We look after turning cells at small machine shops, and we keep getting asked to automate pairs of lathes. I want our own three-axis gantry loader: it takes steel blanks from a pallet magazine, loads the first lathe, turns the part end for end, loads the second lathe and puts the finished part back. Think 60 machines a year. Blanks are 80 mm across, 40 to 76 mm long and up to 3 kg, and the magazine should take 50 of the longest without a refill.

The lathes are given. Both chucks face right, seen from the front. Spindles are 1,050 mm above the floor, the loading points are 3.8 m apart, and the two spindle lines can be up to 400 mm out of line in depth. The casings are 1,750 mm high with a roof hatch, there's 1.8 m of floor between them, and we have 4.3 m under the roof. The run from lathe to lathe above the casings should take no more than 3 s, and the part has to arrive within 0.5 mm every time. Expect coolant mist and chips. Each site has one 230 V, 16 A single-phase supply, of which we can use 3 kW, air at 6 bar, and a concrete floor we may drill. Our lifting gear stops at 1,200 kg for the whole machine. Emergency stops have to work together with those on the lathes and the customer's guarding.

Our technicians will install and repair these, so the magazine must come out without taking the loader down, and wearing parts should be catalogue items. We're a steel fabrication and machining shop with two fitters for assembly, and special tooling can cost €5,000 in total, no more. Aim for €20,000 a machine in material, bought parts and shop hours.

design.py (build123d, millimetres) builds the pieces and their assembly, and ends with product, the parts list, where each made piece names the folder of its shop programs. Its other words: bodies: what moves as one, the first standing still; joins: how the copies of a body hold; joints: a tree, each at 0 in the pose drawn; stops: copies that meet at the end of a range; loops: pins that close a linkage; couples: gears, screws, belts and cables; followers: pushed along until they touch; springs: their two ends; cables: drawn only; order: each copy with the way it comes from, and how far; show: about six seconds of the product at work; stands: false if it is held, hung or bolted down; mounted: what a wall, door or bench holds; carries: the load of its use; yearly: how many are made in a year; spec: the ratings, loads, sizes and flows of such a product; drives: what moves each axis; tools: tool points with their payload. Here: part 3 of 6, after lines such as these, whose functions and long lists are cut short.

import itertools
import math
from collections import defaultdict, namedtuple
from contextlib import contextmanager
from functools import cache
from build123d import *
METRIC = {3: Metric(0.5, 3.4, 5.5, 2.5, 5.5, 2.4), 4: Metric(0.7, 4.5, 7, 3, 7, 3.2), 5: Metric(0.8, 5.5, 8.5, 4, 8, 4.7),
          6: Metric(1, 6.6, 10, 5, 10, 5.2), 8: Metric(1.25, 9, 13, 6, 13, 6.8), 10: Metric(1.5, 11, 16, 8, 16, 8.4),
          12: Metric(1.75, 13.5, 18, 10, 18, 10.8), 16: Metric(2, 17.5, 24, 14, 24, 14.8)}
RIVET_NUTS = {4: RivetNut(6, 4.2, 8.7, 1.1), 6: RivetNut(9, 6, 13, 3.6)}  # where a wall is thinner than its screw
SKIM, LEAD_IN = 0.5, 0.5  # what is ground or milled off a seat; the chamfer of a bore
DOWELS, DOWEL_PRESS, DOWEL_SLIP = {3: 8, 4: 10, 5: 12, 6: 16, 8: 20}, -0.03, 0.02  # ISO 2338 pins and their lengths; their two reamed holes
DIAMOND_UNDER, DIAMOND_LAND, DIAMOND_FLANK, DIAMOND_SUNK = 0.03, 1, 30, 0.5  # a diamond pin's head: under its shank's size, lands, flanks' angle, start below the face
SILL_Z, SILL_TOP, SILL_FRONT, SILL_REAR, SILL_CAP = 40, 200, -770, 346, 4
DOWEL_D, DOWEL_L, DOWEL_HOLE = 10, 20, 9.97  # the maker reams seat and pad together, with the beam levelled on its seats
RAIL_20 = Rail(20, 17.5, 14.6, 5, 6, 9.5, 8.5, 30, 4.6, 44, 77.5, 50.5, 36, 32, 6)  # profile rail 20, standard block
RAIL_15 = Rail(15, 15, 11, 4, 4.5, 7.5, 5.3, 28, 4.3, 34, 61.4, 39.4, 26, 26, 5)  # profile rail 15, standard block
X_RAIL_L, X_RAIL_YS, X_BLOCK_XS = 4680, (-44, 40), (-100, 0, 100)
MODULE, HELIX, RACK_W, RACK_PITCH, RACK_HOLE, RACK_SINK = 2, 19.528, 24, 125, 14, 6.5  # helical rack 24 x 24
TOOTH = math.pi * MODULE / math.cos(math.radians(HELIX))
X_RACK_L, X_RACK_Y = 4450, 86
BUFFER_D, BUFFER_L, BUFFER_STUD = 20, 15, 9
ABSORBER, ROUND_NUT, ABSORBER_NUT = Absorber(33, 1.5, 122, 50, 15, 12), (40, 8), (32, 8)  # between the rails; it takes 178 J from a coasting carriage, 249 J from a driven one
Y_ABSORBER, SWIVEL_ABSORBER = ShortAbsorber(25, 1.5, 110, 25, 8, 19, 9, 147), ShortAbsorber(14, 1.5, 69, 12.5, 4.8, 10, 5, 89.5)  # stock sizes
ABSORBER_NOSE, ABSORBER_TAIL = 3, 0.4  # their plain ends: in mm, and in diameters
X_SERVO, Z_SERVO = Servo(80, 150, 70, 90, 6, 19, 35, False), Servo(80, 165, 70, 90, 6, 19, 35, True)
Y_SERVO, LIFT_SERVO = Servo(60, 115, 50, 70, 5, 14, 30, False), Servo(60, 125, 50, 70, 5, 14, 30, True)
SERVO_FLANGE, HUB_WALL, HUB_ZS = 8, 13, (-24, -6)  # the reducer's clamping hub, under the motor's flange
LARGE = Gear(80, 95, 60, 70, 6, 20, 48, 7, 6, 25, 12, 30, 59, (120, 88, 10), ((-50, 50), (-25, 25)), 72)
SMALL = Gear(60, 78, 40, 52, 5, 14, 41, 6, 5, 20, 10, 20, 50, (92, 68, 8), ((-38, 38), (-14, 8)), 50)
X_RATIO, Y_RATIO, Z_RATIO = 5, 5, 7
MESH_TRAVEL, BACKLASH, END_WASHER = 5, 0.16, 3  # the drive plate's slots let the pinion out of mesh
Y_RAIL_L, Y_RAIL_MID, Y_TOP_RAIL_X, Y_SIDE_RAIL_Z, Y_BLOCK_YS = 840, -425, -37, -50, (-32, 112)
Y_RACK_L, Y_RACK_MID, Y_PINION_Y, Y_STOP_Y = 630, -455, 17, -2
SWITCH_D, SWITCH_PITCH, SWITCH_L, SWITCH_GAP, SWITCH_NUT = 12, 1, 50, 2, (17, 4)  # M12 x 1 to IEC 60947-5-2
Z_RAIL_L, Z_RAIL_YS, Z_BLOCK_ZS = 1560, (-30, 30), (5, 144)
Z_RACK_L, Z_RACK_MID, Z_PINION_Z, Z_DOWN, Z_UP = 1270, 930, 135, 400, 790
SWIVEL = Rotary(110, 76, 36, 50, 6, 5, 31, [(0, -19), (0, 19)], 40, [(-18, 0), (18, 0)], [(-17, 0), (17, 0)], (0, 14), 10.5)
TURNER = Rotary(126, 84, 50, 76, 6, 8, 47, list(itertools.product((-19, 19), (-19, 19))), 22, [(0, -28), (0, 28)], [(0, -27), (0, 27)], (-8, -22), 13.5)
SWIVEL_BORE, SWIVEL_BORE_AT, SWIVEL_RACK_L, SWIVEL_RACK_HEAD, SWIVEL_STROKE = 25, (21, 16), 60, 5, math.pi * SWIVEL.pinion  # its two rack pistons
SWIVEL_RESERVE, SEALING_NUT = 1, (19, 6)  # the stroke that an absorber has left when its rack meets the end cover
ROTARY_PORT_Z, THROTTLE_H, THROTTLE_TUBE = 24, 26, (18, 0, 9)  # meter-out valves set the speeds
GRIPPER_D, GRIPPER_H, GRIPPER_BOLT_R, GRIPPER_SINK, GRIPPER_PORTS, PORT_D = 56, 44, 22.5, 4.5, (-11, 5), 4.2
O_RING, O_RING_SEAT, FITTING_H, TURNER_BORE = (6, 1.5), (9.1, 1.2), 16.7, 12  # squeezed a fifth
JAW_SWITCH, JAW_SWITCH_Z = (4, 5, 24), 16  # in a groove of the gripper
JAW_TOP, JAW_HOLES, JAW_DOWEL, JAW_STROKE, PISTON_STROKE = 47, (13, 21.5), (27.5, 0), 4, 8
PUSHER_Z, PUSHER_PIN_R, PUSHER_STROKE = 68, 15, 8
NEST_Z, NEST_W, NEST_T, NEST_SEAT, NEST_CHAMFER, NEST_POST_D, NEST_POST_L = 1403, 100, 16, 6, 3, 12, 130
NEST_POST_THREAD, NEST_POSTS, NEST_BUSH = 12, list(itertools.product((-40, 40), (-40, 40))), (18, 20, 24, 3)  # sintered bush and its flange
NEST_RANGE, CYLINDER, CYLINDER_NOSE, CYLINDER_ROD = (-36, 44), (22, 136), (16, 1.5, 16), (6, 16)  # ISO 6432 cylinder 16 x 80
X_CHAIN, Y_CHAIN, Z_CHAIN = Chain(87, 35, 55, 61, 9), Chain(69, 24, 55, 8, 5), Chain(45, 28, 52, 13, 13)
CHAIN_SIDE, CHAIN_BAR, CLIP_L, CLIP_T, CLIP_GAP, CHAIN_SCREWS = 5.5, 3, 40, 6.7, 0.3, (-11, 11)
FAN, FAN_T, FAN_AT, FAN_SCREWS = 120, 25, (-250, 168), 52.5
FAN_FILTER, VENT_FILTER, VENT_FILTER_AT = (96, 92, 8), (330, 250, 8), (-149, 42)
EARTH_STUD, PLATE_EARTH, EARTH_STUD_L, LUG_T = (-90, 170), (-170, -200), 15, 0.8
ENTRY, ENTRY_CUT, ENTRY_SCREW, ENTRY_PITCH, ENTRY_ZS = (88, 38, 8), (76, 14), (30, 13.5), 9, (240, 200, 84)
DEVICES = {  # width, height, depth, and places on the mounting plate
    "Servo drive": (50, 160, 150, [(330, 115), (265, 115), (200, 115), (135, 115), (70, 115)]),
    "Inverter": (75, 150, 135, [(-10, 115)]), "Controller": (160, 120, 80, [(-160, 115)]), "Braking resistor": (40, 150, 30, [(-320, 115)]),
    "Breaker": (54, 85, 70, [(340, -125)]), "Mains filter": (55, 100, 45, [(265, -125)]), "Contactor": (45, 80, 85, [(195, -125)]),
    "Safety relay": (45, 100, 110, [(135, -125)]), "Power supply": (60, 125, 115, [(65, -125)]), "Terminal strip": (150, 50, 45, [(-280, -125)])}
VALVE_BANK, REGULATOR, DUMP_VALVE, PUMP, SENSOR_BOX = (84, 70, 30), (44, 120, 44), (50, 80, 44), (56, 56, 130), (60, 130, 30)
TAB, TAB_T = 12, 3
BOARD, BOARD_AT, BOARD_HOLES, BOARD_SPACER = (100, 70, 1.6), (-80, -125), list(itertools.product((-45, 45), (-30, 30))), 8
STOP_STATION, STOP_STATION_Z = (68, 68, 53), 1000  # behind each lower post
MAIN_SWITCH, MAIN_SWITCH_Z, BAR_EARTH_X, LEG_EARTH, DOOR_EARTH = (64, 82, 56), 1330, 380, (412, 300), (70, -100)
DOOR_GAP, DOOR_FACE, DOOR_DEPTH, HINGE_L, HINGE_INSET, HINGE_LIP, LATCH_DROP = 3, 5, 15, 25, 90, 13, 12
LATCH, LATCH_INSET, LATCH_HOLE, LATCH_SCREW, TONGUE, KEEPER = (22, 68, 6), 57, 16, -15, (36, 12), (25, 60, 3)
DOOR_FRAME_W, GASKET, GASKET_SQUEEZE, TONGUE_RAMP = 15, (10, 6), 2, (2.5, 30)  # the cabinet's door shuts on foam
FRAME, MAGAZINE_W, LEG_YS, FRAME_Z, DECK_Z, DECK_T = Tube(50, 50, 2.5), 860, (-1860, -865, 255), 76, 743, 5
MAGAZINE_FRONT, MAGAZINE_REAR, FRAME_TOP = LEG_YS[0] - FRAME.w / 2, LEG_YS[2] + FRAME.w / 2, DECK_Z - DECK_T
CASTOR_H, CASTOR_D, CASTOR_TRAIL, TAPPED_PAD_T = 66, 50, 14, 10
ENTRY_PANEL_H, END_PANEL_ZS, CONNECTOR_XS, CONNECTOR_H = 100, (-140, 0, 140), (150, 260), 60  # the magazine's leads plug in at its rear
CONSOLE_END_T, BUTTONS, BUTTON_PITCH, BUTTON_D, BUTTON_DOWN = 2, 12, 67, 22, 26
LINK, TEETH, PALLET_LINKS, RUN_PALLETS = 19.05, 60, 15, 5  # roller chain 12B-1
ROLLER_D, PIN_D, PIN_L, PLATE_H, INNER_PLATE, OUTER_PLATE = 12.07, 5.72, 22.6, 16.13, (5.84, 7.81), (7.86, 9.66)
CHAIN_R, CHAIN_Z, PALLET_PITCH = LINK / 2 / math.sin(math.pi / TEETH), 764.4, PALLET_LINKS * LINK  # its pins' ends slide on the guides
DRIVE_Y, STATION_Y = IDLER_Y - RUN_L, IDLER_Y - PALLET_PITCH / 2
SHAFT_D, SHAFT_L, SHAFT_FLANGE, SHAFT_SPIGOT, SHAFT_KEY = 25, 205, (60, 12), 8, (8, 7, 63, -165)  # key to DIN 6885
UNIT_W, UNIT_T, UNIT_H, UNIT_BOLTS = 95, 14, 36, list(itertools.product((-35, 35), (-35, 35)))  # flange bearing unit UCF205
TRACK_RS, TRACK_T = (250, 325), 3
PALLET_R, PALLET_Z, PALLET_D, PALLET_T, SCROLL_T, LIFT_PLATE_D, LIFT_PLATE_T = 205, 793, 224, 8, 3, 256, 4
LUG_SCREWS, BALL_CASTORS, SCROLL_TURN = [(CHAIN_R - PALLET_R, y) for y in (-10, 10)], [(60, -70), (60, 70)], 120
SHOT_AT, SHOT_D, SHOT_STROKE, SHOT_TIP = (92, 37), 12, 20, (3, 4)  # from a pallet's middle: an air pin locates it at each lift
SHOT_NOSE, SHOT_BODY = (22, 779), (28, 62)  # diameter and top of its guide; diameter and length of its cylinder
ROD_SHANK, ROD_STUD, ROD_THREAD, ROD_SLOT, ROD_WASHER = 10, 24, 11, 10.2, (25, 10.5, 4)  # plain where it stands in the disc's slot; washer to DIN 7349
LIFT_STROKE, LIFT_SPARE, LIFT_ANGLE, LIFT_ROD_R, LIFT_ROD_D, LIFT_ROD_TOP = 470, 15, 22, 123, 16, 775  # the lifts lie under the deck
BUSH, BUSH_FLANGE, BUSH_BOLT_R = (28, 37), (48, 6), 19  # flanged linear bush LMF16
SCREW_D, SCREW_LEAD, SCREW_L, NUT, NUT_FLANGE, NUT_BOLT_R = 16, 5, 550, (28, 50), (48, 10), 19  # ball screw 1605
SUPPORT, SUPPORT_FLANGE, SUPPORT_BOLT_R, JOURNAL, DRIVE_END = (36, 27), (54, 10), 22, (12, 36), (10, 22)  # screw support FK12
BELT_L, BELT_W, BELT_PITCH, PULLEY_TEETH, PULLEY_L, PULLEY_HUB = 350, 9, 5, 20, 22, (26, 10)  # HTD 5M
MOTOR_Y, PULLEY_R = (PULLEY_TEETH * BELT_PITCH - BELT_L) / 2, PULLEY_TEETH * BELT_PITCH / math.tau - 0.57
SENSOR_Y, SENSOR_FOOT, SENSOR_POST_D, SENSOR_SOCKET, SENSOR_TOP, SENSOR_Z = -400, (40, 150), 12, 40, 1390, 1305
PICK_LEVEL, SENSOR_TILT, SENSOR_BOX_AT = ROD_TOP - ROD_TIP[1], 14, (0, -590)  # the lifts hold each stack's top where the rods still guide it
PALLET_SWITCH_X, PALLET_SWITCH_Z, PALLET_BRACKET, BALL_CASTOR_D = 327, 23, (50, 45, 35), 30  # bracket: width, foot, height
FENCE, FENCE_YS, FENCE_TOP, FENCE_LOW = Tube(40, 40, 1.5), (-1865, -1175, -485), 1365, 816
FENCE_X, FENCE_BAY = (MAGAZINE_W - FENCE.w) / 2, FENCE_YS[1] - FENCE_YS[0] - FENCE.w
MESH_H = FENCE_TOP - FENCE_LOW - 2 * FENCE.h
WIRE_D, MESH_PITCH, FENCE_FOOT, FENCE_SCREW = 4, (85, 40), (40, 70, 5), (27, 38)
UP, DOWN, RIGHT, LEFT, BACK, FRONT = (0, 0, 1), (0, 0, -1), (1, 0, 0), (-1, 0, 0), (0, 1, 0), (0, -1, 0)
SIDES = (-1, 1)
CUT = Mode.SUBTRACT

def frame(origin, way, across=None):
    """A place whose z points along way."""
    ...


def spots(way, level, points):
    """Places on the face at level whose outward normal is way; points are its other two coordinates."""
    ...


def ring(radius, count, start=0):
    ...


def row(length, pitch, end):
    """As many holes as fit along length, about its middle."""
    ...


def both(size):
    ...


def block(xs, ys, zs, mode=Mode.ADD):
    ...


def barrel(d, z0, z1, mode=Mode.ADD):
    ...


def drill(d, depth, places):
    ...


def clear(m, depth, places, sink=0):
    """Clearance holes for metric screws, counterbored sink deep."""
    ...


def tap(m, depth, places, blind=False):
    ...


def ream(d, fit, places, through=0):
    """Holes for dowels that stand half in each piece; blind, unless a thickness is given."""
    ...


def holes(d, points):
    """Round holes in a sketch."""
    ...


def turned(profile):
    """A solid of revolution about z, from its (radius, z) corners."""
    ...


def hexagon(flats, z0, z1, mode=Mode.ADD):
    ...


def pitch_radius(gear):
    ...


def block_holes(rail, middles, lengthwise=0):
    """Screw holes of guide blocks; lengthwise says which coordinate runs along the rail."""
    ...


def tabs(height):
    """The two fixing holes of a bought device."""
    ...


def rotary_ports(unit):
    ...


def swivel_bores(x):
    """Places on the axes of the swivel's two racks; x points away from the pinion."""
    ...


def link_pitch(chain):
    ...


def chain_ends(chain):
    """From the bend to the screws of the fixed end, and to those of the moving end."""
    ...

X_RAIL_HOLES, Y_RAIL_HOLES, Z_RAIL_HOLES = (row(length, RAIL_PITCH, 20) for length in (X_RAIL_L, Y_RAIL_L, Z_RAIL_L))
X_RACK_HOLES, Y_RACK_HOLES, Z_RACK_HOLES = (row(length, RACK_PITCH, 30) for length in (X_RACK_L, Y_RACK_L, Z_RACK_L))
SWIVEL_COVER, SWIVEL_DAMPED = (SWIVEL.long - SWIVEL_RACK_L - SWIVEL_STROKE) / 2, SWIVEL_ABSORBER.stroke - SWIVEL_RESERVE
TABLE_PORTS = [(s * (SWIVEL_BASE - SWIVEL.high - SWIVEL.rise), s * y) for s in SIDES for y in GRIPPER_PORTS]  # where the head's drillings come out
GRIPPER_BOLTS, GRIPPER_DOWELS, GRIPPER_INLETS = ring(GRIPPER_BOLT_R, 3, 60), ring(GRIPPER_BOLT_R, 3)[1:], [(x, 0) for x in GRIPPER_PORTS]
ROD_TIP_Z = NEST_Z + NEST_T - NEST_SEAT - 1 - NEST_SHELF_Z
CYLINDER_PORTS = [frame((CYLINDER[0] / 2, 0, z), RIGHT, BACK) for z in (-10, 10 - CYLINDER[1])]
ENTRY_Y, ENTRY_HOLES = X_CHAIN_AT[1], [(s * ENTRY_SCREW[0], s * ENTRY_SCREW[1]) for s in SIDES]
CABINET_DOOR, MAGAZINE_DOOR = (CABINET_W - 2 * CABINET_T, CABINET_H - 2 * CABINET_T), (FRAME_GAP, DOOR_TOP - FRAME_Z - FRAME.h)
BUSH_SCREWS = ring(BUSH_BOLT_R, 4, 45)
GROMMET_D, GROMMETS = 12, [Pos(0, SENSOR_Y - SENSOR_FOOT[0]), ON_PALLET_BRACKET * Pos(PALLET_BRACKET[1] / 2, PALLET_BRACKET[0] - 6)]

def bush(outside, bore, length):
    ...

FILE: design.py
def make_fence_foot():
    with BuildPart() as foot:
        block((-FENCE_FOOT[0], 0), (-15, FENCE_FOOT[1] - 15), both(FENCE_FOOT[2]))
        clear(5, FENCE_FOOT[2], spots(UP, FENCE_FOOT[2] / 2, [(-FENCE_SCREW[0], FENCE_SCREW[1])]))
    return foot.part


# ---------------------------------------------------------------- bought: fasteners

def make_screw(m, length):
    size = METRIC[m]
    with BuildPart() as screw:
        turned([(0, -length), (m / 2 - 0.4, -length), (m / 2, 0.4 - length), (m / 2, 0), (size.head / 2, 0), (size.head / 2, 0.9 * m), (size.head / 2 - 0.1 * m, m), (0, m)])
        hexagon(size.key, 0.45 * m, m, CUT)
    return screw.part


def make_button_screw(m, length):
    with BuildPart() as screw:
        turned([(0, -length), (m / 2, -length), (m / 2, 0), (0.95 * m, 0), (0.95 * m, 0.08 * m), (0.75 * m, 0.35 * m), (0.38 * m, 0.55 * m), (0, 0.55 * m)])
        hexagon(0.6 * m, 0.15 * m, m, CUT)
    return screw.part


def make_flat_screw(m, length):
    with BuildPart() as screw:
        turned([(0, -length), (m / 2, -length), (m / 2, -0.62 * m), (1.12 * m, 0), (0, 0)])
        hexagon(0.6 * m, -0.4 * m, 0, CUT)
    return screw.part


def make_set_screw(m, length):
    with BuildPart() as screw:
        turned([(0, -length), (0.35 * m, -length), (m / 2, 0.15 * m - length), (m / 2, 0), (0, 0)])
        hexagon(m / 2, -0.4 * m, 0, CUT)
    return screw.part


def make_bolt(m, length):
    with BuildPart() as bolt:
        barrel(m, -length, 0)
        hexagon(METRIC[m].flats, 0, 0.625 * m)
    return bolt.part


def hex_nut(m, flats, high):
    with BuildPart() as nut:
        hexagon(flats, 0, high)
        barrel(m, 0, high, CUT)
    return nut.part


def make_nut(m):
    return hex_nut(m, METRIC[m].flats, METRIC[m].nut)


def make_thin_nut(m):
    return hex_nut(m, METRIC[m].flats, m / 2)


def make_washer(m):
    return bush(2 * m, m + 0.5, m / 5)


def make_rod_washer():
    return bush(*ROD_WASHER)


def make_switch_nut():
    return hex_nut(SWITCH_D, *SWITCH_NUT)


def make_absorber_nut():
    return hex_nut(Y_ABSORBER.d, *ABSORBER_NUT)


def make_round_nut():
    """Turned with a hook spanner; a hexagon would not fit between the rails' strips."""
    d, high = ROUND_NUT
    with BuildPart() as nut:
        barrel(d, 0, high)
        barrel(ABSORBER.d, 0, high, CUT)
        with PolarLocations(d / 2, 4):
            block(both(3), both(5), (0, high), CUT)
    return nut.part


def make_sealing_nut():
    return hex_nut(SWIVEL_ABSORBER.d, *SEALING_NUT)


def make_button_nut():
    return hex_nut(BUTTON_D, 25, 3)


def make_floor_anchor():
    """Its head bears on z = 0; the length in the concrete is left off."""
    return make_bolt(12, SILL_Z)


def dowel_pin(d, length):
    with BuildPart() as dowel:
        barrel(d, 0, length)
        chamfer(dowel.edges().filter_by(GeomType.CIRCLE), d / 10)
    return dowel.part


def make_dowel():
    return dowel_pin(DOWEL_D, DOWEL_L)


def make_dowel_pin(d):
    return dowel_pin(d, DOWELS[d])


def make_diamond_pin(d):
    """A dowel's shank, and a head that bears on two lands only: it locates along y and gives along x."""
    top, neck, r, tip = DOWELS[d], DOWELS[d] / 2 - DIAMOND_SUNK, (d - DIAMOND_UNDER) / 2, d / 10
    slope = math.tan(math.radians(DIAMOND_FLANK))
    waist = DIAMOND_LAND / 2 + slope * math.sqrt(r ** 2 - (DIAMOND_LAND / 2) ** 2)
    with BuildPart() as pin:
        turned([(0, 0), (d / 2 - tip, 0), (d / 2, tip), (d / 2, neck), (r, neck), (r, top - LEAD_IN), (r - LEAD_IN, top), (0, top)])
        with BuildSketch(Plane.XY.offset(neck)):
            Circle(d)
            Polygon((waist, 0), (0, waist / slope), (-waist, 0), (0, -waist / slope), align=None, mode=CUT)
        extrude(amount=top - neck, mode=CUT)
    return pin.part


def rivet_nut(m):
    """Set flush with z = 0; its thin head and the fold behind the wall are left off"""
    nut = RIVET_NUTS[m]
    with BuildPart() as body:
        barrel(nut.hole, -nut.long, 0)
        barrel(m, -nut.long, 0, CUT)
        barrel(m + 0.7, -nut.neck, 0, CUT)
    return body.part


def make_rivet_nut_m4():
    return rivet_nut(4)


def make_rivet_nut_m6():
    return rivet_nut(6)


def make_o_ring():
    with BuildPart() as seal:
        Torus(sum(O_RING) / 2, O_RING[1] / 2)
    return seal.part


def make_push_in_fitting():
    """Seats on z = 0."""
    with BuildPart() as fitting:
        turned([(0, -4), (2.5, -4), (2.5, 0), (4.9, 0), (4.9, 14.5), (4, 14.5), (4, FITTING_H), (0, FITTING_H)])
        hexagon(10, 0, 4)
        barrel(2.5, -4, FITTING_H, CUT)
        barrel(4.1, FITTING_H - 15, FITTING_H, CUT)
    return fitting.part


def make_throttle():
    """Seats on z = 0; its hose leaves along x."""
    reach, _, rise = THROTTLE_TUBE
    with BuildPart() as valve:
        turned([(0, -4), (2.5, -4), (2.5, 0), (4.5, 0), (4.5, 15), (2, 15), (2, THROTTLE_H - 4), (3.5, THROTTLE_H - 4), (3.5, THROTTLE_H), (0, THROTTLE_H)])
        hexagon(8, 15, 18)
        with Locations(frame((0, 0, rise), RIGHT)):
            barrel(8.6, 0, reach)
            barrel(4.1, 6, reach, CUT)
    return valve.part


def make_lock_washer():
    return bush(11, 6.4, LUG_T)


def make_earth_lug():
    with BuildPart() as lug:
        barrel(12, 0, LUG_T)
        block((-12, 0), both(5), (0, LUG_T))
        with Locations(frame((-10, 0, 2.5), LEFT)):
            barrel(5.4, 0, 9)
        barrel(6.4, 0, LUG_T, CUT)
    return lug.part


def make_grommet():
    """Its groove takes the deck, below z = 0."""
    with BuildPart() as grommet:
        r = GROMMET_D / 2
        turned([(2.5, 2), (r + 2, 2), (r + 2, 0), (r, 0), (r, -DECK_T), (r + 0.7, -DECK_T), (r - 1, -DECK_T - 3), (2.5, -DECK_T - 3)])
    return grommet.part


def make_board_spacer():
    return bush(6, 3.2, BOARD_SPACER)


def parallel_key(wide, high, length):
    """Lies along z, with its underside on x = 0."""
    with BuildPart() as key:
        with BuildSketch(Plane.YZ):
            SlotOverall(length, wide, rotation=90)
        extrude(amount=high)
    return key.part


def make_large_key():
    return parallel_key(LARGE.key, LARGE.key, LARGE.key_l)


def make_small_key():
    return parallel_key(SMALL.key, SMALL.key, SMALL.key_l)


def make_shaft_key():
    return parallel_key(*SHAFT_KEY[:3])


# ---------------------------------------------------------------- bought: guides, racks and pinions

def rail_section(rail, play=0):
    w, n, h = rail.w / 2 + play, rail.waist / 2 + play, rail.h
    half = [(w, -play), (w, 0.45 * h), (n, 0.58 * h), (n, 0.68 * h), (w, 0.8 * h), (w, 0.95 * h + play), (w - 0.05 * h, h + play)]
    with BuildSketch(Plane.YZ) as section:
        Polygon(*half, *[(-y, z) for y, z in half[::-1]], align=None)
    return section.sketch


def profile_rail(rail, length, xs):
    with BuildPart() as bar:
        extrude(rail_section(rail), length / 2, both=True)
        with Locations(*[(x, 0, rail.h) for x in xs]):
            CounterBoreHole(rail.hole / 2, rail.head / 2, rail.sink, rail.h)
    return bar.part


def guide_block(rail):
    with BuildPart() as carriage:
        block(both(rail.steel_l), both(rail.block_w), (rail.gap, rail.high))
        block(both(rail.block_l), both(rail.block_w - 1), (rail.gap, rail.high - 1.2))  # end caps with wipers
        extrude(rail_section(rail, 0.05), rail.block_l, both=True, mode=CUT)
        tap(rail.screw, rail.deep, spots(UP, rail.high, block_holes(rail, [(0, 0)])))
    return carriage.part


def make_x_rail():
    return profile_rail(RAIL_20, X_RAIL_L, X_RAIL_HOLES)


def make_y_rail():
    return profile_rail(RAIL_15, Y_RAIL_L, Y_RAIL_HOLES)


def make_z_rail():
    return profile_rail(RAIL_15, Z_RAIL_L, Z_RAIL_HOLES)


def make_x_block():
    return guide_block(RAIL_20)


def make_y_block():
    return guide_block(RAIL_15)


def make_z_block():
    return guide_block(RAIL_15)


SLANT = math.tan(math.radians(HELIX))
PRESSURE = math.atan(math.tan(math.radians(20)) / math.cos(math.radians(HELIX)))


def rack(length, xs):
    """Pitch line on y = 0, teeth toward +y, a gap at the middle of its length and width."""
    count, lean = int(length / 2 / TOOTH) + 3, math.tan(PRESSURE)
    gap = [(-TOOTH / 4 - MODULE * lean, MODULE), (-TOOTH / 4 + 1.25 * MODULE * lean, -1.25 * MODULE)]
    teeth = [(k * TOOTH + x - SLANT * RACK_W / 2, y) for k in range(-count, count + 1) for x, y in gap + [(-x, y) for x, y in gap[::-1]]]
    with BuildPart() as bar:
        with BuildSketch():
            Polygon((teeth[0][0], MODULE - RACK_W), (teeth[-1][0], MODULE - RACK_W), *teeth[::-1], align=None)
        extrude(amount=RACK_W * math.hypot(SLANT, 1), dir=(SLANT, 0, 1))
        block(both(length), both(2 * RACK_W), both(4 * RACK_W), Mode.INTERSECT)
        with Locations(*[(x, -RACK_HOLE, RACK_W) for x in xs]):
            CounterBoreHole(METRIC[6].clear / 2, 5.5, RACK_SINK, RACK_W)
    return bar.part


def make_x_rack():
    return rack(X_RACK_L, X_RACK_HOLES)


def make_y_rack():
    return rack(Y_RACK_L, Y_RACK_HOLES)


def make_z_rack():
    return rack(Z_RACK_L, Z_RACK_HOLES)


def pinion(gear):
    """Drawn where it sits on its reducer; at mid-width a tooth points along -y."""
    r = pitch_radius(gear)
    base, root, tip = r * math.cos(PRESSURE), r - 1.25 * MODULE, r + MODULE
    involute = lambda a: math.tan(a) - a
    half = lambda at: (TOOTH / 4 - BACKLASH / 2) / r + involute(PRESSURE) - involute(math.acos(min(base / at, 1)))
    flank = [max(base, root) + (tip - max(base, root)) * f for f in (0, 0.45, 1)]
    twist, edges = math.degrees(RACK_W * SLANT / r), []
    for k in range(gear.teeth):
        polar = lambda at, side, n=k: ring(at, 1, 360 * n / gear.teeth - 90 - twist / 2 + side * math.degrees(half(at)))[0]
        edges += [Edge.make_three_point_arc(*[polar(at, side) for at in flank]) for side in SIDES]
        edges += [Edge.make_line(polar(tip, -1), polar(tip, 1)), Edge.make_line(polar(root, 1), polar(root, -1, k + 1))]
        edges += [Edge.make_line(polar(root, side), polar(base, side)) for side in SIDES if base > root]
    blank = Face(Wire(edges)).moved(Pos(0, 0, -gear.reach))
    with BuildPart() as wheel:
        add(Solid.extrude_linear_with_rotation(blank, (0, 0, -gear.reach), (0, 0, RACK_W), twist))
        barrel(gear.shaft + 16, RACK_W - gear.reach, -gear.shoulder - gear.spacer)
        barrel(gear.shaft + 0.02, -gear.reach, 0, CUT)
        barrel(gear.shaft + 9, -gear.reach, -gear.shaft_l - 0.5, CUT)
        block((0, gear.shaft / 2 + gear.key / 2), both(gear.key + 0.03), (-gear.reach, 0), CUT)
    return wheel.part


def make_large_pinion():
    return pinion(LARGE)


def make_small_pinion():
    return pinion(SMALL)


def make_buffer():
    with BuildPart() as buffer:
        turned([(0, -BUFFER_STUD), (3, -BUFFER_STUD), (3, 0), (BUFFER_D / 2, 0), (BUFFER_D / 2, BUFFER_L - 2), (BUFFER_D / 2 - 2, BUFFER_L), (0, BUFFER_L)])
    return buffer.part


def make_shock_absorber():
    """Its tail is on z = 0."""
    d, _, body, stroke, cap, _ = ABSORBER
    with BuildPart() as absorber:
        barrel(d, 0, body)
        barrel(10, body, body + stroke)
        barrel(25, body + stroke, body + stroke + cap)
        hexagon(10, 0, 5, CUT)
    return absorber.part


def absorber_body(size):
    """Its tail, with two spanner flats, is on z = 0."""
    with BuildPart() as body:
        barrel(size.d - 2 * size.pitch, 0, size.body)
        barrel(size.d, ABSORBER_TAIL * size.d, size.body - ABSORBER_NOSE)
        with PolarLocations(0, 2):
            block(both(size.d), (0.37 * size.d, size.d), (0, 0.3 * size.d), CUT)
        drill(size.rod + 0.1, size.stroke + 2 * size.rod, spots(UP, size.body, [(0, 0)]))
    return body.part


def absorber_rod(size):
    """Drawn out, where it stands in its body."""
    with BuildPart() as rod:
        barrel(size.rod, size.body - 2 * size.rod, size.long)
        barrel(size.cap_d, size.long - size.cap, size.long)
        chamfer(rod.edges().group_by(Axis.Z)[-1], 0.3 * size.cap)
    return rod.part


def make_y_absorber():
    return absorber_body(Y_ABSORBER)


def make_y_absorber_rod():
    return absorber_rod(Y_ABSORBER)


def make_swivel_absorber():
    return absorber_body(SWIVEL_ABSORBER)


def make_swivel_absorber_rod():
    return absorber_rod(SWIVEL_ABSORBER)


def make_nest_bush():
    """Its flange stands on z = 0."""
    d, length, flange_d, flange_t = NEST_BUSH
    with BuildPart() as sleeve:
        barrel(d, flange_t - length, 0)
        barrel(flange_d, 0, flange_t)
        barrel(NEST_POST_D + 0.05, -length, length, CUT)
        rims = sleeve.edges().filter_by(GeomType.CIRCLE).group_by(Axis.Z)
        chamfer(rims[0] + rims[-1], 0.4)
    return sleeve.part


# ---------------------------------------------------------------- bought: servo motors and reducers

def rotor_profile(servo, play):
    """Shaft, magnets, brake disc and encoder disc."""
    r, core_end = servo.shaft / 2 + play, servo.long - (62 if servo.brake else 36)
    discs = [(0.27 * servo.frame, 18, core_end), *[(0.36 * servo.frame, core_end + 16, core_end + 20)] * servo.brake, (0.25 * servo.frame, servo.long - 14, servo.long - 12)]
    steps = [p for out, z0, z1 in discs for p in ((r, z0 - play), (out + play, z0 - play), (out + play, z1 + play), (r, z1 + play))]
    return [(0, -servo.shaft_l), (r, -servo.shaft_l), *steps[:-1], (0, steps[-1][1])]


def sockets(servo):
    """Faces of the power and the encoder socket."""
    return [(0, servo.frame / 2 + 12, servo.long - back) for back in (44, 14)]


def servo_case(servo):
    """Flange on z = 0, shaft toward -z, power and encoder sockets toward +y."""
    with BuildPart() as case:
        with BuildSketch():
            RectangleRounded(servo.frame, servo.frame, 4)
            holes(METRIC[servo.screw].clear, ring(servo.circle / 2, 4, 45))
        extrude(amount=SERVO_FLANGE)
        with BuildSketch():
            Rectangle(servo.frame, servo.frame)
            Rectangle(*[servo.circle - METRIC[servo.screw].head - 2] * 2, rotation=45, mode=Mode.INTERSECT)
        extrude(amount=servo.long - 26)
        barrel(servo.frame - 4, 0, servo.long)
        barrel(servo.pilot - 0.04, -3, 0)
        for _, y, z in sockets(servo):
            block(both(22), (servo.frame / 2 - 4, y), (z - 9, z + 9))
        with BuildSketch(Plane.XZ):
            Polygon(*rotor_profile(servo, 0.1), align=None)
        revolve(axis=Axis.Z, mode=CUT)
    return case.part


def servo_rotor(servo):
    with BuildPart() as rotor:
        turned(rotor_profile(servo, 0))
    return rotor.part


def planet_stage(gear, ratio):
    """Ring and sun diameters, and where the planets begin and end."""
    annulus = gear.d - 16
    return annulus, annulus / (ratio - 1), 0.38 * gear.long - 8, 0.38 * gear.long + 6


def clamp_screw(gear, servo):
    """Where the head of the hub's screw bears."""
    return frame((4, (servo.shaft + HUB_WALL) / 2, gear.long + sum(HUB_ZS) / 2), RIGHT)

def reducer_case(gear, servo, ratio):
    """Output face on z = 0, the motor's flange on top."""
    annulus, _, low, high = planet_stage(gear, ratio)
    with BuildPart() as case:
        barrel(gear.d, 0, gear.long - 28)
        barrel(gear.pilot - 0.04, -3, 0)
        with BuildSketch(Plane.XY.offset(gear.long)):
            RectangleRounded(servo.frame, servo.frame, 4)
        extrude(amount=-28)
        barrel(gear.shaft + 8.2, -3, low, CUT)
        barrel(annulus, low - 7.1, high + 1, CUT)
        barrel(servo.shaft + 12.1, high, gear.long, CUT)
        barrel(servo.shaft + 2 * HUB_WALL + 1, gear.long + HUB_ZS[0] - 0.1, gear.long, CUT)
        barrel(servo.pilot, gear.long - 4, gear.long, CUT)
        drill(10, servo.frame, [clamp_screw(gear, servo) * Pos(0, 0, servo.frame)])
        tap(gear.screw, 12, spots(DOWN, 0, ring(gear.circle / 2, 4, 45)))
        tap(servo.screw, 14, spots(UP, gear.long, ring(servo.circle / 2, 4, 45)))
    return case.part


def reducer_sun(gear, servo, ratio):
    _, sun, low, high = planet_stage(gear, ratio)
    hub, seat = [gear.long + z for z in HUB_ZS], clamp_screw(gear, servo)
    with BuildPart() as shaft:
        barrel(sun - 0.2, low + 0.5, high + 1.1)
        barrel(servo.shaft + 12, high + 1.1, hub[0])
        barrel(servo.shaft + 2 * HUB_WALL, *hub)
        barrel(servo.shaft, gear.long - servo.shaft_l - 0.5, gear.long, CUT)
        block(both(1), (0, gear.d), hub, CUT)
        clear(5, 24, [seat * Pos(0, 0, 20)], sink=20)
        tap(5, 24, [seat])
    return shaft.part


def key_seat(gear):
    return gear.shaft / 2 - 0.6 * gear.key, 0, 2 + gear.key_l / 2 - gear.shaft_l


def reducer_carrier(gear, ratio):
    annulus, sun, low, high = planet_stage(gear, ratio)
    with BuildPart() as carrier:
        barrel(gear.shaft, -gear.shaft_l, 0)
        barrel(gear.shaft + 8, -gear.shoulder, low)
        barrel(annulus - 2, low - 7, low)
        with PolarLocations((annulus + sun) / 4, 3):
            barrel((annulus - sun) / 2 - 0.2, low, high)
        add(parallel_key(gear.key, gear.key, gear.key_l).moved(Pos(*key_seat(gear))), mode=CUT)
        tap(gear.screw, 16, spots(DOWN, -gear.shaft_l, [(0, 0)]))
    return carrier.part


def make_x_servo():
    return servo_case(X_SERVO)


def make_x_rotor():
    return servo_rotor(X_SERVO)


def make_x_reducer():
    return reducer_case(LARGE, X_SERVO, X_RATIO)


def make_x_sun():
    return reducer_sun(LARGE, X_SERVO, X_RATIO)


def make_x_carrier():
    return reducer_carrier(LARGE, X_RATIO)


def make_y_servo():
    return servo_case(Y_SERVO)


def make_y_rotor():
    return servo_rotor(Y_SERVO)


def make_y_reducer():
    return reducer_case(SMALL, Y_SERVO, Y_RATIO)


def make_y_sun():
    return reducer_sun(SMALL, Y_SERVO, Y_RATIO)


def make_y_carrier():
    return reducer_carrier(SMALL, Y_RATIO)


def make_z_servo():
    return servo_case(Z_SERVO)


def make_z_rotor():
    return servo_rotor(Z_SERVO)


def make_z_reducer():
    return reducer_case(LARGE, Z_SERVO, Z_RATIO)


def make_z_sun():
    return reducer_sun(LARGE, Z_SERVO, Z_RATIO)


def make_z_carrier():
    return reducer_carrier(LARGE, Z_RATIO)


# ---------------------------------------------------------------- bought: cable chains

def cable_chain(chain, foot=-1):
    """Runs along +x from a bend about the y axis, the fixed run below; foot: the side of its fixing plate, -1 outside the bend."""
    pitch = link_pitch(chain)
    pins = [(k * pitch, -chain.r) for k in range(chain.fixed, 0, -1)] + [ring(chain.r, 1, -90 - 36 * k)[0] for k in range(6)]
    pins += [(k * pitch, chain.r) for k in range(1, chain.moving + 1)]
    links = [Location(((a[0] + b[0]) / 2, (a[1] + b[1]) / 2), math.degrees(math.atan2(b[1] - a[1], b[0] - a[0]))) for a, b in zip(pins, pins[1:])]
    with BuildPart() as part:
        with BuildSketch(Plane.XZ):
            with Locations(*links[1:]):
                with GridLocations(1, chain.h - CHAIN_BAR - 1, 1, 2):
                    Rectangle(0.35 * pitch, CHAIN_BAR)
            with Locations((chain_ends(chain)[0], foot * (chain.h - CHAIN_BAR) / 2 - chain.r)):
                Rectangle(0.6 * pitch, CHAIN_BAR)
        extrude(amount=chain.w / 2 - CHAIN_SIDE + 2.8, both=True)
        for k, inset in enumerate((1.5, CHAIN_SIDE - 1.5)):
            with BuildSketch(*[Plane.XZ.offset(s * (chain.w / 2 - inset) - 1.5) for s in SIDES]):
                with Locations(*links[k::2]):
                    RectangleRounded(pitch + chain.h / 2, chain.h, chain.h / 4)
            extrude(amount=3)
        clear(5, 2 * chain.h, spots(UP, chain.h - chain.r, [(chain_ends(chain)[0], v) for v in CHAIN_SCREWS]))
    return part.part


def chain_clip(chain):
    """End bracket of the moving run; its back is on z = 0."""
    with BuildPart() as clip:
        block(both(CLIP_L), both(chain.w + 5), (-CLIP_T - CLIP_GAP - chain.h, 0))
        block(both(CLIP_L), both(chain.w + 2 * CLIP_GAP), (-2 * chain.h, -CLIP_T), CUT)
        tap(5, CLIP_T, spots(UP, 0, [(v, 0) for v in CHAIN_SCREWS]))
    return clip.part


def make_x_chain():
    return cable_chain(X_CHAIN)


def make_y_chain():
    return cable_chain(Y_CHAIN)


def make_z_chain():
    return cable_chain(Z_CHAIN, foot=1)


def make_x_chain_end():
    return chain_clip(X_CHAIN)


def make_y_chain_end():
    return chain_clip(Y_CHAIN)


def make_z_chain_end():
    return chain_clip(Z_CHAIN)


# ---------------------------------------------------------------- bought: air units

def table_profile(unit, play):
    """Table, bearing seat and pinion shaft."""
    r, shaft, top = unit.table / 2, unit.pinion + play, unit.high + unit.rise
    return [(0, 3 - play), (shaft, 3 - play), (shaft, unit.high - 6 - play), (r - 3 + play, unit.high - 6 - play), (r - 3 + play, unit.high + 0.5), (r, unit.high + 0.5), (r, top), (0, top)]


def rotary_case(unit, bore=0):
    """Air table for two rack pistons, with its two end covers."""
    with BuildPart() as case:
        block(both(unit.long - 16), both(unit.wide), (0, unit.high))
        chamfer(case.edges().filter_by(Axis.X), 1.5)
        block(both(unit.long), both(unit.wide - 4), (2, unit.high - 2))
        with BuildSketch(Plane.XZ):
            Polygon(*table_profile(unit, 0.05), align=None)
        revolve(axis=Axis.Z, mode=CUT)
        clear(unit.screw, unit.high, spots(UP, unit.high, [(s * unit.mounts, 0) for s in SIDES]), sink=unit.screw + 5)
        ream(5, DOWEL_SLIP, spots(DOWN, 0, unit.dowels))
        tap(5, 5, rotary_ports(unit))
        if bore:
            barrel(bore, 0, unit.high, CUT)
    return case.part


def rotary_table(unit, bore=0, ports=()):
    top = unit.high + unit.rise
    with BuildPart() as table:
        turned(table_profile(unit, 0))
        tap(5, 10, spots(UP, top, unit.holes))
        ream(5, DOWEL_PRESS, spots(UP, top, unit.table_dowels))
        if bore:
            barrel(bore, 0, top, CUT)
        if ports:
            drill(3, 6, spots(UP, top, ports))
            drill(*O_RING_SEAT, spots(UP, top, ports))
    return table.part


def make_swivel():
    """Each bore ends in a port for a shock absorber. The air ways inside are left off."""
    length = SWIVEL_RACK_L + SWIVEL_STROKE
    with BuildPart() as case:
        add(rotary_case(SWIVEL))
        drill(SWIVEL_BORE, length, swivel_bores(length / 2))
        tap(SWIVEL_ABSORBER.d, SWIVEL_COVER, swivel_bores(SWIVEL.long / 2))
    return case.part


def make_swivel_rack():
    """The floor of its hollow end strikes the absorber. Its teeth are drawn as a flat on their pitch line."""
    hollow = SWIVEL_ABSORBER.long - SWIVEL_DAMPED - SWIVEL.absorber - SWIVEL_COVER
    with BuildPart() as piston:
        barrel(SWIVEL_BORE - 0.1, *both(SWIVEL_RACK_L))
        block((-SWIVEL_BORE, SWIVEL.pinion + 0.05 - SWIVEL_BORE_AT[0]), both(SWIVEL_BORE), both(SWIVEL_RACK_L - 2 * SWIVEL_RACK_HEAD), CUT)
        drill(SWIVEL_ABSORBER.d + 0.5, hollow, spots(UP, SWIVEL_RACK_L / 2, [(0, 0)]))
    return piston.part


def make_swivel_table():
    return rotary_table(SWIVEL, ports=TABLE_PORTS)


def make_turner():
    """With its two built-in shock absorbers."""
    with BuildPart() as case:
        add(rotary_case(TURNER, TURNER_BORE))
        with Locations(*spots(RIGHT, TURNER.long / 2, [(s * 0.28 * TURNER.wide, 0.55 * TURNER.high) for s in SIDES])):
            barrel(9, 0, TURNER.absorber)
    return case.part


def make_turner_table():
    return rotary_table(TURNER, TURNER_BORE)


JAW_Z, CAM_R, PISTON_ZS = 31, 12.5, (11, 17)  # the jaws' undersides, and where the piston's three slanting pins enter them
ON_CAM = frame((CAM_R, 0, JAW_Z), (-JAW_STROKE, 0, PISTON_STROKE))


def make_gripper():
    with BuildPart() as body:
        barrel(GRIPPER_D, 0, GRIPPER_H)
        chamfer(body.edges().filter_by(GeomType.CIRCLE), 1)
        barrel(32, PISTON_ZS[0] - PISTON_STROKE, PISTON_ZS[1], CUT)
        barrel(10.1, PISTON_ZS[1], GRIPPER_H, CUT)
        with PolarLocations(0, 3):  # T slots, and room for the piston's arms
            block((0, GRIPPER_D), both(12.1), (JAW_Z - 0.05, JAW_Z + 6.05), CUT)
            block((0, GRIPPER_D), both(8.1), (JAW_Z, GRIPPER_H), CUT)
            block((0, CAM_R + 4), both(6.1), (JAW_Z - 3.1 - PISTON_STROKE, JAW_Z), CUT)
        clear(4, GRIPPER_H, spots(UP, GRIPPER_H, GRIPPER_BOLTS), sink=GRIPPER_SINK)
        drill(4.1, 8 + PUSHER_STROKE, spots(UP, GRIPPER_H, ring(PUSHER_PIN_R, 3, 60)))
        for d, depth in ((PORT_D, 7), O_RING_SEAT):
            drill(d, depth, spots(DOWN, 0, GRIPPER_INLETS))
        ream(4, DOWEL_SLIP, spots(DOWN, 0, GRIPPER_DOWELS))
        with PolarLocations(0, 2):
            jaw_switch(CUT)
    return body.part


def jaw_switch(mode=Mode.ADD):
    wide, deep, long = JAW_SWITCH
    block(both(wide), (GRIPPER_D / 2 - deep, GRIPPER_D / 2), (JAW_SWITCH_Z - long / 2, JAW_SWITCH_Z + long / 2), mode)


def make_jaw_switch():
    with BuildPart() as switch:
        jaw_switch()
    return switch.part


def make_gripper_piston():
    with BuildPart() as piston:
        barrel(31.9, *PISTON_ZS)
        barrel(10, PISTON_ZS[1], JAW_Z - 0.2)
        with PolarLocations(0, 3):
            block((0, CAM_R + 3.5), both(6), (JAW_Z - 3, JAW_Z - 0.2))
            with Locations(ON_CAM):
                barrel(3, -2, 14)
    return piston.part


def make_jaw():
    nose, out = 7.6, GRIPPER_D / 2 + 3
    with BuildPart() as jaw:
        block((nose, out), both(12), (JAW_Z, JAW_Z + 6))
        block((nose, out), both(8), (JAW_Z, JAW_TOP))
        with Locations(ON_CAM):
            barrel(3.06, -3, 16, CUT)
        tap(4, 8, spots(UP, JAW_TOP, [(x, 0) for x in JAW_HOLES]))
        ream(3, DOWEL_PRESS, spots(UP, JAW_TOP, [JAW_DOWEL]))
    return jaw.part


def make_pusher():
    with BuildPart() as star:
        with BuildSketch(Plane.XY.offset(PUSHER_Z)):
            Circle(9)
            with PolarLocations(PUSHER_PIN_R / 2, 3, 60):
                SlotCenterToCenter(PUSHER_PIN_R, 7.4)
        extrude(amount=3)
        with PolarLocations(PUSHER_PIN_R, 3, 60):
            barrel(4, GRIPPER_H - 8, PUSHER_Z)
    return star.part


def make_pusher_spring():
    return bush(6.4, 5, PUSHER_Z - GRIPPER_H)


PISTON_L, NEST_PISTON_Z, SHOT_PISTON_Z = 14, 19 - CYLINDER[1], 7 - SHOT_BODY[1]  # the pistons' undersides, drawn in


def make_nest_cylinder():
    """Its shoulder is on z = 0."""
    (d, length), (nose, _, nose_l) = CYLINDER, CYLINDER_NOSE
    with BuildPart() as case:
        barrel(d, -length, 0)
        barrel(nose, 0, nose_l)
        barrel(16, NEST_PISTON_Z, NEST_PISTON_Z + PISTON_L + NEST_RANGE[1] - NEST_RANGE[0], CUT)
        barrel(CYLINDER_ROD[0] + 0.05, NEST_PISTON_Z, nose_l, CUT)
        tap(5, 5, CYLINDER_PORTS)
    return case.part


def make_nest_piston():
    low = NEST_PISTON_Z - NEST_RANGE[0]
    with BuildPart() as rod:
        barrel(15.9, low, low + PISTON_L)
        barrel(CYLINDER_ROD[0], low, ROD_TIP_Z)
    return rod.part


def make_shot_cylinder():
    """Its flange bears up on z = 0."""
    with BuildPart() as case:
        barrel(SHOT_BODY[0], -SHOT_BODY[1], 0)
        barrel(BUSH_FLANGE[0], -BUSH_FLANGE[1], 0)
        barrel(SHOT_NOSE[0], 0, SHOT_NOSE[1] - FRAME_TOP)
        barrel(20, SHOT_PISTON_Z, SHOT_PISTON_Z + PISTON_L + SHOT_STROKE, CUT)
        barrel(SHOT_D - 0.05, SHOT_PISTON_Z, SHOT_NOSE[1] - FRAME_TOP, CUT)
        clear(4, BUSH_FLANGE[1], spots(UP, 0, BUSH_SCREWS))
    return case.part


def make_shot_pin():
    r, tip, (lead, lead_l) = SHOT_D / 2 - 0.05, PALLET_Z + PALLET_T - 0.5 - SHOT_STROKE - FRAME_TOP, SHOT_TIP
    with BuildPart() as pin:
        barrel(19.9, SHOT_PISTON_Z, SHOT_PISTON_Z + PISTON_L)
        turned([(0, SHOT_PISTON_Z), (r, SHOT_PISTON_Z), (r, tip - lead_l), (r - lead, tip), (0, tip)])
    return pin.part


# ---------------------------------------------------------------- bought: electrics

def device(wide, high, deep, ribs=0):
    """Boxed unit with two fixing tabs, and a row of terminals at the top and foot of its face."""
    with BuildPart() as unit:
        block(both(wide), both(high), (0, deep - 8))
        fillet(unit.edges().filter_by(Axis.Z), 2)
        block(both(min(wide - 4, 24)), both(high + 2 * TAB), (0, TAB_T))
        for s in SIDES:
            block(both(wide - 8), (s * (high / 2 - 4), s * (high / 2 - 16)), (0, deep))
        if ribs:
            with GridLocations(wide / ribs, 1, ribs, 1):
                block(both(wide / ribs - 4), both(high - 40), (0, deep - 3))
        clear(4, TAB_T, spots(UP, TAB_T, tabs(high)))
    return unit.part


def make_device(name):
    return device(*DEVICES[name][:3], ribs=max(DEVICES[name][0] // 25, 1))


def make_valve_bank():
    return device(*VALVE_BANK, ribs=4)


def make_air_regulator():
    return device(*REGULATOR, ribs=1)


def make_dump_valve():
    return device(*DUMP_VALVE, ribs=2)


def make_sensor_box():
    return device(*SENSOR_BOX, ribs=2)


def make_stop_station():
    wide, high, deep = STOP_STATION
    with BuildPart() as station:
        block(both(wide), both(high), (0, deep))
        fillet(station.edges().filter_by(Axis.Z), 5)
        block(both(24), both(high + 2 * TAB), (0, TAB_T))
        add(make_stop_button().moved(Pos(0, 0, deep)))
        clear(4, TAB_T, spots(UP, TAB_T, tabs(high)))
    return station.part


def make_main_switch():
    wide, high, deep = MAIN_SWITCH
    with BuildPart() as switch:
        block(both(wide), both(high), (0, deep))
        fillet(switch.edges().filter_by(Axis.Z), 5)
        block(both(24), both(high + 2 * TAB), (0, TAB_T))
        barrel(48, 0, deep + 6)
        block(both(10), both(44), (0, deep + 22))
        clear(4, TAB_T, spots(UP, TAB_T, tabs(high)))
    return switch.part


def make_grease_pump():
    with BuildPart() as pump:
        block(both(PUMP[0]), both(PUMP[1]), (0, 45))
        block(both(24), both(PUMP[1] + 2 * TAB), (0, TAB_T))
        barrel(PUMP[0] - 6, 0, PUMP[2])
        clear(4, TAB_T, spots(UP, TAB_T, tabs(PUMP[1])))
    return pump.part


def make_fan():
    with BuildPart() as fan:
        with BuildSketch():
            RectangleRounded(FAN, FAN, 6)
            holes(FAN - 5, [(0, 0)])
            holes(METRIC[4].clear, itertools.product((-FAN_SCREWS, FAN_SCREWS), repeat=2))
        extrude(amount=FAN_T)
        barrel(44, 0, FAN_T - 2)
        with PolarLocations(0, 4, 45):
            block((0, FAN / 2), both(4), (0, 3))
        with PolarLocations(37, 7):
            with Locations((0, 0, FAN_T / 2 + 1)):
                Box(36, 24, 1.5, rotation=(35, 0, 0))
    return fan.part


def filter_mat(wide, high, t):
    with BuildPart() as mat:
        block(both(wide), both(high), (0, t))
    return mat.part


def make_fan_filter():
    return filter_mat(*FAN_FILTER)


def make_vent_filter():
    return filter_mat(*VENT_FILTER)


def make_door_gasket():
    wide, high = (size - 1 for size in CABINET_DOOR)
    with BuildPart() as gasket:
        with BuildSketch():
            Rectangle(wide, high)
            Rectangle(wide - 2 * GASKET[0], high - 2 * GASKET[0], mode=CUT)
        extrude(amount=GASKET[1])
    return gasket.part


def make_cable_entry():
    with BuildPart() as entry:
        with BuildSketch():
            RectangleRounded(ENTRY[0], ENTRY[1], 4)
            holes(8.2, [((k - 3.5) * ENTRY_PITCH, 0) for k in range(8)])
            holes(METRIC[4].clear, ENTRY_HOLES)
        extrude(amount=ENTRY[2])
    return entry.part


def make_panel_socket():
    with BuildPart() as socket:
        with BuildSketch():
            RectangleRounded(ENTRY[0], ENTRY[1], 4)
            holes(METRIC[4].clear, ENTRY_HOLES)
        extrude(amount=ENTRY[2])
        block(both(ENTRY_CUT[0] - 6), both(ENTRY_CUT[1] - 1), (-ENTRY[2], 0))
    return socket.part


def make_cable_plug():
    with BuildPart() as hood:
        block(both(50), both(30), (ENTRY[2], CONNECTOR_H))
        fillet(hood.edges().filter_by(Axis.Z), 5)
    return hood.part


def make_proximity_switch():
    """Its face is on z = 0."""
    with BuildPart() as switch:
        barrel(SWITCH_D, 0, SWITCH_L)
        barrel(8, 0, SWITCH_L + 4)
    return switch.part


def make_stack_sensor():
    """Two light sensors on a rod clamp; each looks down at the rim of a stack, at the level of the pick."""
    with BuildPart() as head:
        barrel(30, 0, 20)
        for s in SIDES:
            with Locations(Pos(0, 0, 10) * Rot(0, 0, 90 + s * math.degrees(math.atan2(PALLET_R, STATION_Y - SENSOR_Y))) * Rot(0, SENSOR_TILT, 0)):
                block((10, 36), both(12), both(14))
        barrel(SENSOR_POST_D + 0.1, 0, 20, CUT)
        tap(5, 15, spots(FRONT, -15, [(0, 10)]))
    return head.part


def make_push_button():
    with BuildPart() as button:
        turned([(0, -22), (9, -22), (9, -14), (BUTTON_D / 2, -14), (BUTTON_D / 2, 0), (12.5, 0), (12, 2), (9, 2), (9, 3.5), (0, 3.5)])
    return button.part


def make_stop_button():
    with BuildPart() as button:
        turned([(0, -34), (10, -34), (10, -14), (BUTTON_D / 2, -14), (BUTTON_D / 2, 0), (15, 0), (15, 10), (10, 10), (10, 18), (20, 18), (20, 25), (14, 30), (0, 31)])
    return button.part


# ---------------------------------------------------------------- bought: door fittings, castors, mesh

def make_hinge_pin():
    with BuildPart() as half:
        barrel(2 * DOOR_FACE - 0.4, -HINGE_L, 0)
        block((-14, 0), (1, DOOR_FACE), (-HINGE_L, 0))
        block((-DOOR_GAP / 2, 0), (DOOR_FACE - 0.3, DOOR_FACE), (-HINGE_L, 0), CUT)
        barrel(5, 0, 15)
    return half.part


def make_hinge_cap():
    with BuildPart() as half:
        barrel(2 * DOOR_FACE - 0.4, 0.05, HINGE_L)
        block((0, 14), (1, DOOR_FACE), (0.05, HINGE_L))
        barrel(5.1, 0, 16, CUT)
    return half.part


def make_latch():
    """Its plate lies on the door's face, z = 0."""
    with BuildPart() as housing:
        with BuildSketch():
            with Locations((0, LATCH_DROP)):
                RectangleRounded(LATCH[0], LATCH[1], 4)
        extrude(amount=LATCH[2])
        barrel(LATCH_HOLE - 0.5, -DOOR_DEPTH - KEEPER[2], 0)
        barrel(10.1, -DOOR_DEPTH - KEEPER[2], LATCH[2], CUT)
        clear(3, LATCH[2], spots(UP, LATCH[2], [(0, LATCH_SCREW)]), sink=3)
    return housing.part


def make_latch_tongue():
    """Its ramp draws the door in."""
    rise, angle = TONGUE_RAMP
    foot = -DOOR_DEPTH - KEEPER[2] - 0.05 - rise
    with BuildPart() as tongue:
        with BuildSketch(Plane.XY.offset(foot)) as outline:
            with Locations((TONGUE[0] / 2, 0)):
                SlotCenterToCenter(*TONGUE)
        extrude(amount=-1.5)
        extrude(outline.sketch, rise, taper=90 - angle)
        barrel(10, foot, LATCH[2])
        block(both(2), both(8), (LATCH[2] - 3, LATCH[2]), CUT)
    return tongue.part


def make_latch_screw():
    with BuildPart() as screw:
        turned([(0, -9.5), (1.45, -7.5), (1.45, 0), (2.8, 0), (2.8, 1.4), (1.8, 2.4), (0, 2.4)])
    return screw.part


def make_castor():
    """Its stem stands on z = 0."""
    axle = CASTOR_D / 2 - CASTOR_H
    with BuildPart() as fork:
        with BuildSketch(Plane.YZ):
            Polygon((-16, -8), (8, axle - 6), (22, axle - 6), (16, -8), align=None)
        extrude(amount=13, both=True)
        block(both(21), both(60), (-CASTOR_H, -12), CUT)
        barrel(36, -12, 0)
        barrel(10, 0, 15)
        with Locations(frame((0, CASTOR_TRAIL, axle), RIGHT)):
            barrel(6, -14, 14)
    return fork.part


def make_castor_wheel():
    with BuildPart() as wheel:
        barrel(CASTOR_D, -10, 10)
        fillet(wheel.edges().filter_by(GeomType.CIRCLE), 4)
        barrel(6.1, -10, 10, CUT)
    return wheel.part


def make_ball_castor():
    """Its stud stands on z = 0."""
    floor = DECK_Z + TRACK_T - PALLET_Z
    with BuildPart() as unit:
        turned([(0, floor + 7), (11, floor + 7), (BALL_CASTOR_D / 2, floor + 11), (BALL_CASTOR_D / 2, -8), (9, -8), (9, 0), (4, 0), (4, PALLET_T - 0.2), (0, PALLET_T - 0.2)])
        with Locations((0, 0, floor + 11)):
            Sphere(11)
    return unit.part


def mesh(wide):
    with BuildPart() as wires:
        with Locations(*[(x, 0.45 * WIRE_D, 0) for x in row(wide, MESH_PITCH[0], 40)]):
            Cylinder(WIRE_D / 2, MESH_H)
        with Locations(*[(0, -0.45 * WIRE_D, z) for z in row(MESH_H, MESH_PITCH[1], 30)]):
            Cylinder(WIRE_D / 2, wide, rotation=(0, 90, 0))
    return wires.part


def make_front_mesh():
    return mesh(MAGAZINE_W - 2 * FENCE.w)


def make_side_mesh():
    return mesh((FENCE_BAY - FENCE.w) / 2)


# ---------------------------------------------------------------- bought: pallet drive and lifts

ON_RUN = [Pos(0, (k - (RUN_PALLETS - 1) / 2) * PALLET_PITCH) for k in range(RUN_PALLETS)]
ON_BEND = [Rot(0, 0, a) * Pos(CHAIN_R, 0) for a in (45, 135)]


def roller_chain(pins, outer, lugs, loose_ends):
    """One length of the endless pallet chain."""
    links = [Location(((a[0] + b[0]) / 2, (a[1] + b[1]) / 2), math.degrees(math.atan2(b[1] - a[1], b[0] - a[0]))) for a, b in zip(pins, pins[1:])]
    top = PALLET_Z - CHAIN_Z
    with BuildPart() as chain:
        with Locations(*pins[1:-1]):
            barrel(PIN_D, *both(PIN_L))
        with Locations(*(pins[1:-1] if loose_ends else pins)):
            barrel(ROLLER_D, *both(2 * INNER_PLATE[0]))
        for kind, (near, far) in ((False, INNER_PLATE), (True, OUTER_PLATE)):
            with BuildSketch(Plane.XY.offset(near), Plane.XY.offset(-far)):
                with Locations(*[link for k, link in enumerate(links) if outer(k) == kind]):
                    SlotCenterToCenter(LINK, PLATE_H)
            extrude(amount=far - near)
        with Locations(*lugs):
            block(both(14), both(10), (INNER_PLATE[0] + 1, top))
            block(both(16), both(32), (top - 9, top))
            tap(5, 9, spots(UP, top, [(0, y) for _, y in LUG_SCREWS]))
    return chain.part


def make_chain_run():
    count = RUN_PALLETS * PALLET_LINKS
    return roller_chain([(0, (k - count / 2) * LINK) for k in range(count + 1)], lambda k: k % 2 == 1, ON_RUN, False)


def make_chain_bend():
    count = TEETH // 2
    return roller_chain(ring(CHAIN_R, TEETH)[:count + 1], lambda k: k % 2 == 0 or k == count - 1, ON_BEND, True)


def unit_flange():
    with BuildSketch() as flange:
        RectangleRounded(UNIT_W, UNIT_W, 12)
        holes(12, UNIT_BOLTS)
    extrude(flange.sketch, -UNIT_T)


def make_bearing_unit():
    """Hangs from z = 0."""
    with BuildPart() as housing:
        unit_flange()
        barrel(68, -26, 0)
        barrel(34.1, -26, 0, CUT)
        barrel(44.1, -21.05, -8.95, CUT)
    return housing.part


def make_bearing_ring():
    with BuildPart() as inner:
        barrel(34, -UNIT_H, -2)
        barrel(44, -21, -9)
        barrel(SHAFT_D, -UNIT_H, 0, CUT)
        tap(6, 17, spots(LEFT, -17, [(0, 5 - UNIT_H)]))
    return inner.part


def make_gearmotor():
    """Worm box that hangs from z = 0, with its braked motor along +y."""
    with BuildPart() as case:
        unit_flange()
        barrel(68, -40, 0)
        block((-72, 102), both(144), (-120, -40))
        with Locations(frame((63, 72, -80), BACK)):
            barrel(80, 0, 25)
            barrel(120, 25, 35)
            barrel(138, 35, 250)
            barrel(124, 250, 290)
        block((118, 168), (120, 200), (-115, -45))  # terminal box
        barrel(40.1, -120, 0, CUT)
        barrel(96.1, -92.05, -67.95, CUT)
    return case.part


def make_worm_wheel():
    with BuildPart() as wheel:
        barrel(40, -122, -36)
        barrel(96, -92, -68)
        barrel(SHAFT_D, -122, 0, CUT)
        block((0, SHAFT_D / 2 + 3.3), both(SHAFT_KEY[0] + 0.04), (-122, 0), CUT)
    return wheel.part


def make_linear_bush():
    with BuildPart() as unit:
        barrel(BUSH[0], -BUSH[1], 0)
        barrel(BUSH_FLANGE[0], -BUSH_FLANGE[1], 0)
        barrel(LIFT_ROD_D + 0.04, -BUSH[1], 0, CUT)
        clear(4, BUSH_FLANGE[1], spots(UP, 0, BUSH_SCREWS))
    return unit.part


def make_ball_screw():
    """Its shoulder is on z = 0."""
    with BuildPart() as screw:
        barrel(SCREW_D, 0, SCREW_L)
        barrel(JOURNAL[0], -JOURNAL[1], 0)
        barrel(DRIVE_END[0], -JOURNAL[1] - DRIVE_END[1], 0)
    return screw.part


def make_ball_nut():
    """Its flange bears up on z = 0."""
    with BuildPart() as nut:
        barrel(NUT_FLANGE[0], -NUT_FLANGE[1], 0)
        barrel(NUT[0] - 0.04, 0, NUT[1] - NUT_FLANGE[1])
        barrel(SCREW_D + 0.1, -NUT[1], NUT[1], CUT)
        clear(5, NUT_FLANGE[1], spots(UP, 0, ring(NUT_BOLT_R, 4, 45)))
    return nut.part


def make_screw_support():
    """Its flange stands on z = 0."""
    with BuildPart() as housing:
        barrel(SUPPORT_FLANGE[0], 0, SUPPORT_FLANGE[1])
        barrel(SUPPORT[0] - 0.04, SUPPORT_FLANGE[1] - SUPPORT[1], 0)
        barrel(18.1, -SUPPORT[1], SUPPORT[1], CUT)
        barrel(24.1, -10.05, 5.05, CUT)
        clear(4, SUPPORT_FLANGE[1], spots(UP, SUPPORT_FLANGE[1], ring(SUPPORT_BOLT_R, 4)))
    return housing.part


LOCK_NUT_Z, BELT_Z = -21, -(PULLEY_L + PULLEY_HUB[1]) / 2
PULLEY_SCREWS = [spots(way, PULLEY_HUB[0] / 2, [(0, -PULLEY_HUB[1] / 2)])[0] for way in (RIGHT, BACK)]

def make_support_rings():
    """The bearings' inner rings and their lock nut."""
    with BuildPart() as inner:
        barrel(18, SUPPORT_FLANGE[1] - SUPPORT[1], SUPPORT_FLANGE[1])
        barrel(24, -10, 5)
        barrel(20, LOCK_NUT_Z - 4, LOCK_NUT_Z + 3.9)
        barrel(JOURNAL[0], -SUPPORT[1], SUPPORT[1], CUT)
        tap(3, 10, spots(RIGHT, 10, [(0, LOCK_NUT_Z)]))
    return inner.part


def pulley(bore):
    """Hangs from z = 0, hub first."""
    with BuildPart() as wheel:
        with BuildSketch(Plane.XY.offset(-PULLEY_L)):
            Circle(PULLEY_R)
            holes(3.1, ring(PULLEY_R - 0.6, PULLEY_TEETH))
        extrude(amount=PULLEY_L - PULLEY_HUB[1])
        for z in (-PULLEY_L, -PULLEY_HUB[1] - 1):
            barrel(2 * PULLEY_R + 5, z, z + 1)
        barrel(PULLEY_HUB[0], -PULLEY_HUB[1], 0)
        barrel(bore, -PULLEY_L, 0, CUT)
        tap(4, PULLEY_HUB[0] / 2, PULLEY_SCREWS)
    return wheel.part


def make_screw_pulley():
    return pulley(DRIVE_END[0])


def make_motor_pulley():
    return pulley(LIFT_SERVO.shaft)


def make_lift_belt():  # drawn from the lands between its teeth to its back
    with BuildPart() as belt:
        with BuildSketch(Plane.XY.offset(BELT_Z)):
            with Locations((0, MOTOR_Y / 2)):
                SlotCenterToCenter(-MOTOR_Y, 2 * (PULLEY_R + 1.74), rotation=90)
                SlotCenterToCenter(-MOTOR_Y, 2 * PULLEY_R, rotation=90, mode=CUT)
        extrude(amount=BELT_W / 2, both=True)
    return belt.part


def make_lift_servo():
    return servo_case(LIFT_SERVO)


def make_lift_rotor():
    return servo_rotor(LIFT_SERVO)


# ---------------------------------------------------------------- where every copy stands, and the order in which it goes in

PLACES, BODIES, JOINS, JOINTS, COUPLES, LOOPS, FOLLOWERS, STOPS, DRIVES, SPRINGS = defaultdict(list), defaultdict(list), [], [], [], [], [], [], [], []
BENCHES, SWITCHES = [[]], defaultdict(list)
FLIP_X, FLIP_Y, HALF_TURN = Rot(180, 0, 0), Rot(0, 180, 0), Rot(0, 0, 180)


def rounded(vector):
    return [round(v, 4) + 0 for v in vector]
